We sell gear-linkage parts to builders of kit cars and competition cars. The rod from the gear lever to the gearbox often has to go round a bend, and we need a universal joint of our own for it.

1. Volume is 1,500 a year, ordered in a few batches. This is a middle-priced product: buyers pay for a direct feel, but not racing prices.
2. The rods are low-carbon steel, 8 to 10 mm in diameter, and differ from car to car. The fitter lets each rod at least 20 mm into its end of the joint and welds it there. One version must suit them all.
3. The joint must pass through a 25 mm hole. It may be up to 85 mm long when straight, and weigh up to 250 g.
4. It must work at any bend up to 35 degrees, in any direction, without its arms touching.
5. It must carry 20 N m of twist together with 1,000 N of push or pull, either way and at full bend, without permanent deformation. The moves are short, slow and reversing, made by hand.
6. Free play when new must be no more than 1 degree in twist, from one side to the other, and 0.2 mm along the rods.
7. Some owners fit a rubber boot over the joint. Nothing may stand out from the body and cut it.
8. No part may come out in service, since the driver would lose the gears. The joint need not be repairable.
9. It lives under the car in splash and dirt. Oiling is the only upkeep, and the owner must be able to do it without taking the joint apart.

## Design

## What the lever puts into the joint

Two forks, set at 90 degrees, swing on a rigid cross. Twist reaches the cross as a pair of sideways forces on opposite journals. Bending the joint raises them by 1/cos of the bend. I size at 38 degrees, a little over the limit. With the journals' middles 15.05 mm apart, each carries 20,000 / 15.05 / cos 38° = 1,690 N. Push or pull adds 1,000 / 2 = 500 N. If the two line up, a journal sees 2,190 N, and I use that throughout.

A single joint does not turn evenly: at 35 degrees the output runs between 0.82 and 1.22 times the input speed. For short moves of a lever I accept that.

## Plain bushes, because needles do not fit

Needle bearings would give the lightest swing. A common drawn cup for a 5 mm journal is 9 mm long, so two on one axis take 18 of the 25 mm allowed. That leaves 7 mm for the body of the cross, and nothing to cover the cups. Short hand moves also hardly roll the needles, which then dent their tracks.

I use plain flanged bushes with a 5 mm bore on 4.97 mm pins. The loaded length is 3.95 mm, so the pressure is 2,190 / (4.97 × 3.95) = 112 MPa. That is too much for sintered bronze, but hard, oiled steel can take it at this speed. The bushes are 100Cr6, hardened through, so their wall of about 1.25 mm needs no separate case.

## Two axes through one point

A one-piece cross has to enter the fork before its bushes. They would then go in from outside and need clips or staking to stay there. I want the flanges inside, where the cross itself traps them, so the cross is built up in place from a block and pins.

Two full pins cannot cross in one plane. The cheap answer is a thin pin through a thick one. A 2.5 mm pin through a 5 mm one would bend at 2,190 × 2.1 / 1.53 = 3,000 MPa, which is hopeless. So one long pin runs right through the block, and two half pins come in from the sides and seat on flats milled on it. All four journals keep the full 4.97 mm.

Bending is greatest at the block's mouth, 2.1 mm inside the middle of the journal. It is about 380 MPa in the solid long pin and 410 MPa in the half pins, which are tubes with a 2.5 mm hole. A 4 mm half pin with the same hole would see about 860 MPa. Pins and block are case-hardened 16MnCr5, with a hard surface over a tough core.

## Keeping the cross together

The block's bores are 4.95 mm for the long pin and 4.94 mm for the half pins, so the pins are 0.02 and 0.03 mm tight. The half pins get the tighter fit because their seat is only about 3 mm long.

Press fits alone do not satisfy need 8. A soft C10C rivet therefore runs through both half pins and a cross hole in the long pin. Its 3.6 mm heads sit in countersinks and hold the half pins in, and its shank traps the long pin. The press fits are meant to carry the working load, but those of the half pins have no margin for it yet.

## Ears that clear each other

The forks touch first when both pivots bend together. Ears 11 mm wide with a 13.1 mm gap meet when each pivot has turned acos(5.5 / 6.55) = 33 degrees, which is 45 degrees overall. With the end float taken up one way it is about 44. Ears 12 mm wide would meet at 33 degrees and fail the brief, so 11 mm it is. This leaves 1.75 mm of wall beside each 7.5 mm eye.

Before it is fitted, the joint can flop over about one pivot. The ear tips must not wedge on the floor of the other fork. With a 25 degree bevel they sweep a radius of 11.7 mm; unbevelled they would sweep 12.3 mm and hit the floor, which is 12 mm from the pivot. The floor is hollow, with a 10 mm radius, so it rises towards the ears and keeps them short. The tips clear it by about 0.2 mm, and the shoulders stop the fold at about 88 degrees.

## Ends that any rod can be welded to

Ready-made bores would mean one version for each rod. I leave the hubs solid and the fitter drills them. There are 25.5 mm of metal behind the fork, enough for a 20 mm socket and the drill's point.

The yokes have to weld to steel rods, which rules out aluminium and hardened alloy steel. I choose S355, zinc plated. Sideways bending where the ear meets the shoulder is 2,190 × 6.2 / 72 = 190 MPa, against a yield of 345. A sharp corner there would more than double it, so I round the corner to 3 mm, which holds it to about 1.4 × 190 = 266 MPa. At full bend an outward load comes on top and takes the corner past yield, as need 5 below shows.

The block, flanges and ears add up to a 22 mm body. At 25 × 85 mm, solid steel would weigh 327 g, so I do not fill the space allowed.

## Cutting everything from bar

Forging dies do not pay for 3,000 yokes a year.

- **Yokes** are turned, and the fork is milled in one holding. The gap is open at the tips and has 2 mm inside radii, and the shoulders' corners have 3 mm ones. Both eyes are reamed in line to H6 and masked from the plating.
- **Block** is turned, milled on two sides and cross drilled, then hardened. Its bores and thrust faces are ground.
- **Bushes** are turned, hardened and ground. A relief under the flange lets the wheel finish the seat.
- **Pins** are cut from bright bar, hardened and ground centreless. Pins and bushes have 20 degree noses, so that they enter without shaving their seats.
- **Rivet** is a length of annealed wire.

Only bar, wire and oil are bought.

## Building it in place

1. Press two bushes into each yoke from inside the fork.
2. Slide the block into the first yoke. Press the long pin through it, with its cross hole facing the block's free bore, down to an anvil in the lower bush.
3. Slide the second yoke over the block's flats.
4. Press both half pins home against each other, which turns the long pin's flats square.
5. Pass the wire through and spread both ends in one stroke, to a force of 8 kN.
6. Check that both pivots swing freely, and oil them.

## Check against the brief

1. **Volume and price:** the routes suit small batches; not costed.
2. **Rods:** met for depth, with 25.5 mm of solid hub for the 20 mm socket. One unbroken weld could soften the bushes and pins. The fitter must strip the zinc from the hub, weld in short runs with the fork in a wet rag, keep the ears under 120 °C and oil the pivots afterwards. It is not shown that the rag keeps them that cool: trial welds on 10 mm rod, with the ears' temperature measured, must settle it before release.
3. **Size and mass:** met, at 22 mm, 75 mm and about 200 g.
4. **Bend:** met, at about 44 degrees in the worst direction.
5. **Load:** missed locally. At full bend one ear also takes up to 1,000 × sin 35° = 570 N outwards, which adds about 130 MPa at its shoulder. With 1,690 × 6.2 / 72 = 146 MPa from the twist, and 1.4 times for the rounded corner, that makes about 390 MPa against 345. I expect this corner and the bore of the eye to yield a little and bed in under the first full load. The half pins have no margin either: I estimate that their seats hold about 8 N m against rocking, and the combined load asks for about 8. They may creep, and then the rivet has to hold them. Their tight fit also leaves a steady tension in the block's hard case. All this is to be tested. Before release the body must grow to 24 mm, to give the half pins longer seats and the ears enough strength to take the full load without a set. The strength of the shoulders, the eyes and the half pins' seats under press fit and load, the forks' clearances and the mass, about 200 × (24 / 22)² = 238 g of the 250 allowed, then have to be worked out anew. Soft ears also give a lower breaking load than hardened ones would; that is the price of welding.
6. **Free play:** met. Two pivots at 2 × 0.03 / 15.05 rad each give 0.46 degrees, or 0.56 at full bend. Along the rods it is 0.06 mm straight and about 0.11 mm at full bend, where end float adds its share.
7. **Smooth outside:** met when straight. The bushes end 10.3 mm from the centre, just under the ear's surface, and the pins end at 10 mm. On the outside of a bend the boot runs over the ear tips, whose edges are only tumbled, so its wear there is to be tested.
8. **Nothing comes out:** the rivet and the flanges trap every piece; the rivet's hold under reversing load is to be tested.
9. **Splash and oiling:** oiling is met, through the open mouths of the bushes. The pivots have no seals, and the block, bushes and pins rely on oil against rust, and the welded ends need paint, so life in dirt is to be tested. In bad conditions the boot should be fitted. The model does not include the boot, and it still has the 22 mm body.

design.py (build123d, millimetres) builds the pieces and their assembly, and ends with product, the parts list, where each made piece names the folder of its shop programs. Its other words: bodies: what moves as one, the first standing still; joins: how the copies of a body hold; joints: a tree, each at 0 in the pose drawn; after: joints that move first; holds_by: the pair that keeps a setting, or hand, or load; stops: copies that meet at the end of a range; order: each copy with the way it comes from, and how far; show: about six seconds of the product at work; stands: false if it is held, hung or bolted down; set: formed after fitting; spins: how it spins; part_of: the larger machine; yearly: how many are made in a year; spec: the ratings, loads, sizes and flows of such a product; tolerances: datums, sizes and fits that matter, by piece.

FILE: design.py
from math import asin, atan2, cos, degrees, radians, sin, tan

from build123d import *


# The fitter drills the solid hubs, strips the zinc there and welds the rods in: in short runs, with the fork
# in a wet rag so that the ears stay under 120 C. The pivots are then oiled again through the bushes' mouths.
YOKE_STEEL = "structural steel S355"
CASE_STEEL = "case-hardening steel 16MnCr5"
BUSH_STEEL = "bearing steel 100Cr6"
RIVET_STEEL = "cold-heading steel C10C"

# Fits
JOURNAL_PLAY = 0.03  # pressing the bush in takes 0.008 of it
BUSH_PRESS = 0.02
SEAT_BAND, BUSH_BAND = "H6", (-0.001, 0.005)  # an H6/r5 fit: any bush is 0.01 to 0.025 tight in any ear
LONG_PIN_PRESS = 0.02  # pins and block are ground to IT5
HALF_PIN_PRESS = 0.03  # a short seat: its grip and the long pin's flat together keep the half pin square
LEAD_ANGLE = 20  # of the noses of bushes and pins, which enter their seats without shaving them
END_FLOAT = 0.1  # of each yoke on the block

# Block
BLOCK_D = 15.5
BLOCK_H = 11  # its height, and its width across the flats
BLOCK_BEVEL_H = 1.6
BLOCK_BEVEL_W = 1.2
BORE_BREAK = 0.1  # the bores grip right up to their mouths

# Bush
BUSH_BORE = 5
BUSH_SEAT = 7.5
BUSH_END = 10.3  # from the joint's centre
BUSH_MOUTH = 0.4
BUSH_LEAD = 0.2
FLANGE_D = 10.6
FLANGE_T = 1
RELIEF_W, RELIEF_DEPTH = 0.4, 0.1  # grinding relief under the flange

# Yoke
HUB_D = 22
HUB_END = 37.5  # from the joint's centre
HUB_CHAMFER = 0.8
EAR_W = 11
TIP_BEVEL, TIP_ANGLE = 1.5, 25
FLANK = 6.2  # straight side of an ear, from the pivot to the shoulder
SHOULDER_ANGLE = 41
SHOULDER_R = 3  # where an ear runs into its shoulder; a sharp corner would more than double the stress
THROAT = 12  # from the pivot to the floor of the fork, which the other yoke's tips clear at any bend
THROAT_R = 10
ROOT_R = 2  # the two inside corners of the fork keep the radius of the ball mill

# Pins
PIN_D = BUSH_BORE - JOURNAL_PLAY
PIN_END = 10  # from the joint's centre
PIN_LEAD = 0.5
CENTRE_D, CENTRE_MOUTH = 2, 2.7
CENTRE_DEPTH, DRILL_POINT = 3, 118
FLATS = 3.2  # across the long pin's two seats for the half pins
FLAT_LENGTH, RAMP_R = 5, 1.5
CROSS_HOLE = 2.7
RIVET_HOLE = 2.5
COUNTERSINK_D = 4

# Rivet
RIVET_WIRE = 2.4
HEAD_D = 3.6
HEAD_RIM = 0.15
DIMPLE_D, DIMPLE_DEPTH = 2.7, 0.5

# Angles from straight
BEND = 38
BEND_LIMIT = 88.5  # about one pivot, where the shoulders meet; it turns at up to 45, and is rated for 35

# Working loads
TWIST = 20000  # N mm
PULL = 1000  # N

EAR_GAP = BLOCK_H + END_FLOAT + 2 * FLANGE_T
BUSH_LENGTH = BUSH_END - EAR_GAP / 2
HALF_PIN_LENGTH = PIN_END - FLATS / 2
LONG_BORE, CROSS_BORE = PIN_D - LONG_PIN_PRESS, PIN_D - HALF_PIN_PRESS
LEAD_TAPER = tan(radians(LEAD_ANGLE))
PIN_FACE_D = PIN_D - 2 * PIN_LEAD * LEAD_TAPER
CENTRE = (0, 0, HUB_D / 2)


def make_yoke():
    """Pivot at the origin with its axis along Z; the hub points along +X."""
    r, ear = HUB_D / 2, EAR_W / 2
    with BuildPart() as yoke:
        with BuildSketch():
            Polygon((-ear, 0), (HUB_END, 0), (HUB_END, r - HUB_CHAMFER), (HUB_END - HUB_CHAMFER, r),
                    (TIP_BEVEL - ear, r), (-ear, r - TIP_BEVEL * tan(radians(TIP_ANGLE))), align=None)
        revolve(axis=Axis.X)
        # Round tips, straight flanks and sloping shoulders
        with BuildSketch() as outline:
            Circle(ear)
            shoulder_y = ear + (HUB_END - FLANK) * tan(radians(SHOULDER_ANGLE))
            Polygon((0, -ear), (FLANK, -ear), (HUB_END, -shoulder_y), (HUB_END, shoulder_y), (FLANK, ear), (0, ear), align=None)
            fillet(outline.vertices().filter_by_position(Axis.X, FLANK - 0.1, FLANK + 0.1), SHOULDER_R)
        extrude(amount=HUB_D, both=True, mode=Mode.INTERSECT)
        # The fork's gap, with a hollow floor that clears the other yoke's tips
        with BuildSketch(Plane.XZ) as gap:
            with Locations((THROAT - THROAT_R, 0)):
                Circle(THROAT_R)
                Rectangle(HUB_D, HUB_D, align=(Align.MAX, Align.CENTER))
            Rectangle(2 * HUB_D, EAR_GAP, mode=Mode.INTERSECT)
            fillet(gap.vertices().filter_by_position(Axis.X, FLANK, THROAT - 1), ROOT_R)
        extrude(amount=HUB_D, both=True, mode=Mode.SUBTRACT)
        Hole(BUSH_SEAT / 2)
    return yoke.part


def make_block():
    """Centre at the origin; the long pin's bore along Z, the half pins' along Y."""
    r, top = BLOCK_D / 2, BLOCK_H / 2
    with BuildPart() as block:
        with BuildSketch(Plane.XZ):
            Polygon((0, -top), (r - BLOCK_BEVEL_W, -top), (r, BLOCK_BEVEL_H - top),
                    (r, top - BLOCK_BEVEL_H), (r - BLOCK_BEVEL_W, top), (0, top), align=None)
        revolve(axis=Axis.Z)
        Box(2 * BLOCK_D, BLOCK_H, 2 * BLOCK_H, mode=Mode.INTERSECT)
        for bore, angle in ((LONG_BORE, 0), (CROSS_BORE, 90)):
            with Locations(*[Rot(X=angle + side) * Pos(Z=top) for side in (0, 180)]):
                CounterSinkHole(bore / 2, bore / 2 + BORE_BREAK, depth=BLOCK_H, counter_sink_angle=90)
    return block.part


def make_bush():
    """Along Z; the flange's shoulder, which bears on the ear, is at z = 0."""
    bore, seat, flange, top = BUSH_BORE / 2, (BUSH_SEAT + BUSH_PRESS) / 2, FLANGE_D / 2, BUSH_LENGTH
    nose = seat - BUSH_LEAD * LEAD_TAPER
    with BuildPart() as bush:
        with BuildSketch(Plane.XZ):
            Polygon((bore, -FLANGE_T), (flange, -FLANGE_T), (flange, 0), (seat - RELIEF_DEPTH, 0),
                    (seat - RELIEF_DEPTH, RELIEF_W), (seat, RELIEF_W), (seat, top - BUSH_LEAD), (nose, top),
                    (bore + BUSH_MOUTH, top), (bore, top - BUSH_MOUTH), align=None)
        revolve(axis=Axis.Z)
    return bush.part


def make_long_pin():
    """Along Z, centre at the origin; the cross hole along Y."""
    with BuildPart() as pin:
        Cylinder(PIN_D / 2, 2 * PIN_END)
        chamfer(pin.edges().filter_by(GeomType.CIRCLE), PIN_LEAD, PIN_LEAD * LEAD_TAPER,
                reference=pin.faces().filter_by(GeomType.CYLINDER)[0])
        # A drilled and countersunk centre in each end
        with BuildSketch(Plane.XZ):
            hole, mouth, floor = CENTRE_D / 2, CENTRE_MOUTH / 2, PIN_END - CENTRE_DEPTH
            Polygon((0, floor - hole / tan(radians(DRILL_POINT / 2))), (hole, floor), (hole, PIN_END - mouth + hole),
                    (mouth, PIN_END), (0, PIN_END), align=None)
            mirror(about=Plane.XZ)
        revolve(axis=Axis.Z, mode=Mode.SUBTRACT)
        # Two flats with ramped ends, on which the half pins seat
        with BuildSketch(Plane.YZ):
            with GridLocations(FLATS + PIN_D, 0, 2, 1):
                RectangleRounded(PIN_D, FLAT_LENGTH + 2 * RAMP_R, RAMP_R)
        extrude(amount=PIN_D, both=True, mode=Mode.SUBTRACT)
        with Locations(Plane.XZ):
            Hole(CROSS_HOLE / 2)
    return pin.part


def make_half_pin():
    """Along Z, from its seat at z = 0 to its countersunk end."""
    with BuildPart() as pin:
        Cylinder(PIN_D / 2, HALF_PIN_LENGTH, align=(Align.CENTER, Align.CENTER, Align.MIN))
        chamfer(pin.edges().filter_by(GeomType.CIRCLE), PIN_LEAD, PIN_LEAD * LEAD_TAPER,
                reference=pin.faces().filter_by(GeomType.CYLINDER)[0])
        with Locations((0, 0, HALF_PIN_LENGTH)):
            CounterSinkHole(RIVET_HOLE / 2, COUNTERSINK_D / 2, counter_sink_angle=90)
    return pin.part


def make_rivet():
    """As set: along Z, centre at the origin, each end spread into its countersink by a pointed punch."""
    belly, neck, head = CROSS_HOLE / 2, RIVET_HOLE / 2, HEAD_D / 2  # the wire swells to fill all three pins
    seat = PIN_END - COUNTERSINK_D / 2 + head
    root = seat - head + neck
    with BuildPart() as rivet:
        with BuildSketch(Plane.XZ):
            Polygon((0, 0), (belly, 0), (belly, FLATS / 2 - belly + neck), (neck, FLATS / 2), (neck, root), (head, seat),
                    (head - HEAD_RIM, seat + HEAD_RIM), (DIMPLE_D / 2, seat + HEAD_RIM), (0, seat + HEAD_RIM - DIMPLE_DEPTH), align=None)
        revolve(axis=Axis.Z)
        mirror(about=Plane.XY)
    return rivet.part


if __name__ == "__main__":
    yoke, bush, half_pin = make_yoke(), make_bush(), make_half_pin()
    input_end = Pos(CENTRE)
    cross = input_end * Rot(Z=-BEND)
    output_end = cross * Rot(Z=180) * Rot(X=90)
    assembly = Compound(children=[
        input_end * yoke,  # Yoke-1
        output_end * yoke,  # Yoke-2
        *[end * Rot(X=side) * Pos(Z=EAR_GAP / 2) * bush for end in (input_end, output_end) for side in (0, 180)],  # Bush
        cross * make_block(),  # Block-1
        cross * make_long_pin(),  # Long pin-1
        *[output_end * Rot(X=side) * Pos(Z=FLATS / 2) * half_pin for side in (0, 180)],  # Half pin
        output_end * make_rivet(),  # Rivet-1
    ])

HALF_PIN_AXIS = (sin(radians(BEND)), cos(radians(BEND)), 0)
OUTPUT_AXIS = (-cos(radians(BEND)), sin(radians(BEND)), 0)
JOURNAL_SPAN = EAR_GAP / 2 - FLANGE_T + PIN_END - PIN_LEAD  # between the middles of two opposite journals
JOURNAL_FORCE = round(TWIST / JOURNAL_SPAN / cos(radians(BEND)))


def running(turn):
    """Hooke's joint: the pivot angles that keep the output on its line when the input has turned by so many degrees."""
    t, b = radians(turn), radians(BEND)
    swing, tilt = atan2(sin(b) * cos(t), cos(b)), asin(sin(b) * sin(t))
    return {"spin": turn, "swing": round(BEND - degrees(swing), 1), "tilt": round(-degrees(tilt), 1)}


HARDENED = {"material": CASE_STEEL, "finish": "steel"}

product = {
    "name": "Universal joint 22 x 75",
    "yearly": 1500,
    "part_of": "gear linkage",
    "stands": False,  # it hangs between two rods, which carry both yokes
    "pieces": {
        "Yoke": {"folder": "yoke", "material": YOKE_STEEL, "finish": "zinc steel"},
        "Block": {"folder": "block", **HARDENED},
        "Bush": {"folder": "bush", "material": BUSH_STEEL, "finish": "steel"},
        "Long pin": {"folder": "long_pin", **HARDENED},
        "Half pin": {"folder": "half_pin", **HARDENED},
        "Rivet": {"folder": "rivet", "material": RIVET_STEEL, "finish": "steel", "set": True},
    },
    "bodies": {
        "input": ["Yoke-1", "Bush-1", "Bush-2"],
        "cross": ["Block-1", "Long pin-1", "Half pin-1", "Half pin-2", "Rivet-1"],
        "output": ["Yoke-2", "Bush-3", "Bush-4"],
    },
    "joins": [
        ["Bush-1", "Yoke-1", "press"], ["Bush-2", "Yoke-1", "press"], ["Bush-3", "Yoke-2", "press"], ["Bush-4", "Yoke-2", "press"],
        ["Long pin-1", "Block-1", "press"], ["Half pin-1", "Block-1", "press"], ["Half pin-2", "Block-1", "press"],
        ["Rivet-1", "Half pin-1", "stake"], ["Rivet-1", "Half pin-2", "stake"],
    ],
    "tolerances": {
        "Yoke": {"features": [{"at": (BUSH_SEAT / 2, 0, side * (EAR_GAP + BUSH_LENGTH) / 2), "size": SEAT_BAND} for side in (-1, 1)]},
        "Bush": {"features": [{"at": ((BUSH_SEAT + BUSH_PRESS) / 2, 0, BUSH_LENGTH / 2), "size": BUSH_BAND}]},
    },
    # Both pivots swing freely; the two rods of the linkage, which the hand moves, set their angles
    "joints": [
        {"name": "swing", "type": "hinge", "on": "input", "moves": "cross", "at": CENTRE, "axis": (0, 0, 1),
         "range": [BEND - BEND_LIMIT, BEND + BEND_LIMIT], "holds_by": "hand"},
        {"name": "tilt", "type": "hinge", "on": "cross", "moves": "output", "at": CENTRE, "axis": HALF_PIN_AXIS,
         "range": [-BEND_LIMIT, BEND_LIMIT], "after": {"swing": BEND}, "holds_by": "hand"},
    ],
    # With both pivots bent together the ears meet sooner, at 45 degrees from straight
    "stops": [{"joint": joint, "at": straight + way * BEND_LIMIT, "between": ["Yoke-1", "Yoke-2"]}
              for joint, straight in (("swing", BEND), ("tilt", 0)) for way in (-1, 1)],
    "spins": {"axis": (1, 0, 0), "at": CENTRE},
    # The joint is held straight, not bent, while the half pins are pressed and the rivet is set
    "order": [
        {"put": ["Yoke-1"]},
        {"put": ["Bush-1"], "path": [(0, 0, -5), (-20, 0, 0)]},
        {"put": ["Bush-2"], "path": [(0, 0, 5), (-20, 0, 0)]},
        {"put": ["Block-1"], "from": (-1, 0, 0), "travel": 20},
        # The press's nest holds the block by its flats, and a fork holds the long pin by its own until the block grips it.
        # The pin is then pressed down onto an anvil in the lower bush, which sets its depth.
        {"put": ["Long pin-1"], "from": (0, 0, 1), "travel": 25},
        {"group": "output yoke", "steps": [
            {"put": ["Yoke-2"]},
            {"put": ["Bush-3"], "path": [Vector(HALF_PIN_AXIS) * -5, (0, 0, 20)]},
            {"put": ["Bush-4"], "path": [Vector(HALF_PIN_AXIS) * 5, (0, 0, 20)]},
        ]},
        {"put": ["@output yoke"], "from": OUTPUT_AXIS, "travel": 25},
        # Pressed home against each other, the half pins turn the long pin's flats square
        {"put": ["Half pin-1"], "from": HALF_PIN_AXIS, "travel": 15},
        {"put": ["Half pin-2"], "from": -Vector(HALF_PIN_AXIS), "travel": 15},
        # The oiled wire stands on the lower punch, and both heads are spread in one stroke, to a force of 8 kN
        {"put": ["Rivet-1"], "from": -Vector(HALF_PIN_AXIS), "travel": 25},
    ],
    "show": [
        {"move": {"swing": BEND + BEND_LIMIT}, "seconds": 1},
        {"move": {"swing": 0}, "seconds": 1},
        *[{"move": running(turn), "seconds": 0.17, "steady": True} for turn in range(15, 361, 15)],
    ],
    "spec": {
        "grams": 200,
        "loads": [
            {"on": "Yoke-2", "newtons": PULL, "way": OUTPUT_AXIS},  # the gear lever's pull
            {"on": "Bush-3", "newtons": JOURNAL_FORCE, "way": (0, 0, 1)},  # its twist, as two forces on the bushes
            {"on": "Bush-4", "newtons": JOURNAL_FORCE, "way": (0, 0, -1)},
        ],
    },
}
